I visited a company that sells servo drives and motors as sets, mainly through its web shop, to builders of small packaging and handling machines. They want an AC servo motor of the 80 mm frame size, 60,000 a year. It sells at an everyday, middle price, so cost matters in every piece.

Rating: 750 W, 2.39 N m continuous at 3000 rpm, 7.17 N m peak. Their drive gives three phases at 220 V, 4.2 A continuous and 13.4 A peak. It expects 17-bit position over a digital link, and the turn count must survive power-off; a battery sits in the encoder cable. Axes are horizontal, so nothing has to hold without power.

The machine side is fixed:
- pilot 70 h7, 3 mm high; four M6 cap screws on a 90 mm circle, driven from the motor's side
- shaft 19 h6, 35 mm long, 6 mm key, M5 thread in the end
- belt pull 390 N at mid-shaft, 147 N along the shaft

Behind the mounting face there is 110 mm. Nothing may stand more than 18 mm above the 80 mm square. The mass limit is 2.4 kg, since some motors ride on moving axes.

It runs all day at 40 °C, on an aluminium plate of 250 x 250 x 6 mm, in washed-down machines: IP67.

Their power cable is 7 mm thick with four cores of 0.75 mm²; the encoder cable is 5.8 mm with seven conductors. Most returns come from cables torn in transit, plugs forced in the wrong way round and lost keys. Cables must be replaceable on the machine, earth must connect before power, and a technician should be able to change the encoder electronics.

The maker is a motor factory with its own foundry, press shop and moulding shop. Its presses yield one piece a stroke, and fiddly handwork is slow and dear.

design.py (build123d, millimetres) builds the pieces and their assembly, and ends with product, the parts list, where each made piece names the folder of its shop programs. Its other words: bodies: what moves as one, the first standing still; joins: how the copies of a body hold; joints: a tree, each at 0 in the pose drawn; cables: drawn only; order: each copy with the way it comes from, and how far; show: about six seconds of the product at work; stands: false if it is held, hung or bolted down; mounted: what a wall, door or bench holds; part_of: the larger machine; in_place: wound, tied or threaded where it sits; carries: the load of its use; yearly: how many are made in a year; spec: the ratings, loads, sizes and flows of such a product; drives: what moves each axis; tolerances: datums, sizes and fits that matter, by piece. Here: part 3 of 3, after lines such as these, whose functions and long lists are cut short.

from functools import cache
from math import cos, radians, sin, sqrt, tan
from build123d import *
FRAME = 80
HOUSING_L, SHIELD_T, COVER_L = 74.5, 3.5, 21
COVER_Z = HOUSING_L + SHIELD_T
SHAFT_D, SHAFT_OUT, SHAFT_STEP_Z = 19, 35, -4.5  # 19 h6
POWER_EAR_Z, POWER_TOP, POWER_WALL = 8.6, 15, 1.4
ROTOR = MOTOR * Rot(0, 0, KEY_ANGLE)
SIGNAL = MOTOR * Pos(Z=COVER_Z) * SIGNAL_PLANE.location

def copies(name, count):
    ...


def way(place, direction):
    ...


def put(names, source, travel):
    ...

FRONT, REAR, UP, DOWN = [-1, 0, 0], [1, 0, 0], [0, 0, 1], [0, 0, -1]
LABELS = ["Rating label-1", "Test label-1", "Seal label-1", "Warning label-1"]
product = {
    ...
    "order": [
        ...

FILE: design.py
        {"group": "encoder plug", "steps": [
            {"put": ["Encoder plug hood-1"]}, put("Encoder cable boot-1", way(SIGNAL, (1, 0, 0)), 10), put("@encoder contacts", DOWN, 10)]},
        {"put": ["Housing-1"]},
        put("Stator pin-1", UP, 10), put("@stator", REAR, 70),
        {"put": ["Potting-1"], "in_place": "poured"},
        put(["Front bearing outer ring-1", "Front bearing inner ring-1"], REAR, 80), put("Circlip-1", REAR, 65),  # when the resin has cured and all is cold
        put("@power socket", UP, 15), put(copies("Socket screw", 4), UP, 15), put("Earth lock washer-1", UP, 10), put("Earth screw-1", UP, 15),
        put("@rotor", REAR, 115),
        put("@shield", REAR, 30), put(copies("Shield screw", 4), REAR, 20),
        put("Oil seal-1", FRONT, 40),  # over a sleeve that covers keyway and step
        put("@hub", REAR, 15), put("Hub set screw-1", way(ROTOR, (1, 0, 0)), 10),
        put("Encoder carrier-1", REAR, 20), put("@board", REAR, 10), put(copies("Carrier screw", 3), REAR, 25),
        put("Encoder lead plug-1", UP, 10),
        put("Cover O-ring-1", REAR, 25), put("@cover", REAR, 25), put(copies("Cover screw", 4), REAR, 25),
        put("@encoder plug", UP, 15), put(copies("Encoder plug screw", 2), UP, 15),
        put("Power plug gasket-1", UP, 10), put("@power plug", UP, 20),
        put(copies("Sealing washer", 2), UP, 12), put(copies("Power plug screw", 2), UP, 15),
        put("Key-1", way(ROTOR, (1, 0, 0)), 10), {"put": ["Cable tie-1"], "in_place": "tied"},
        put(LABELS, [0, -1, 0], 5),
    ],
    "show": [
        {"move": {"shaft": 90}, "seconds": 0.8}, {"move": {"shaft": 180}, "seconds": 0.8}, {"move": {"shaft": -180}, "seconds": 1.4},
        {"move": {"shaft": 1080}, "seconds": 3, "steady": True},
    ],
    "carries": [{"on": ["Shaft-1"], "newtons": 390}],
    "spec": {
        "size": [SHAFT_OUT + COVER_Z + COVER_L, FRAME, FRAME + POWER_TOP], "grams": 2100,
        "volts": 220, "watts": 750, "ip": 67,
        "mates": [["Housing-1", "PCD 90"], ["Shaft-1", "M5"]],
        "loads": [{"on": "Shaft-1", "newtons": 390, "way": DOWN, "at": [-17.5, 0, FRAME / 2]}, {"on": "Shaft-1", "newtons": 147, "way": REAR, "at": [-SHAFT_OUT, 0, FRAME / 2]},
                  {"joint": "shaft", "newton_metres": 7.17}],
    },
}
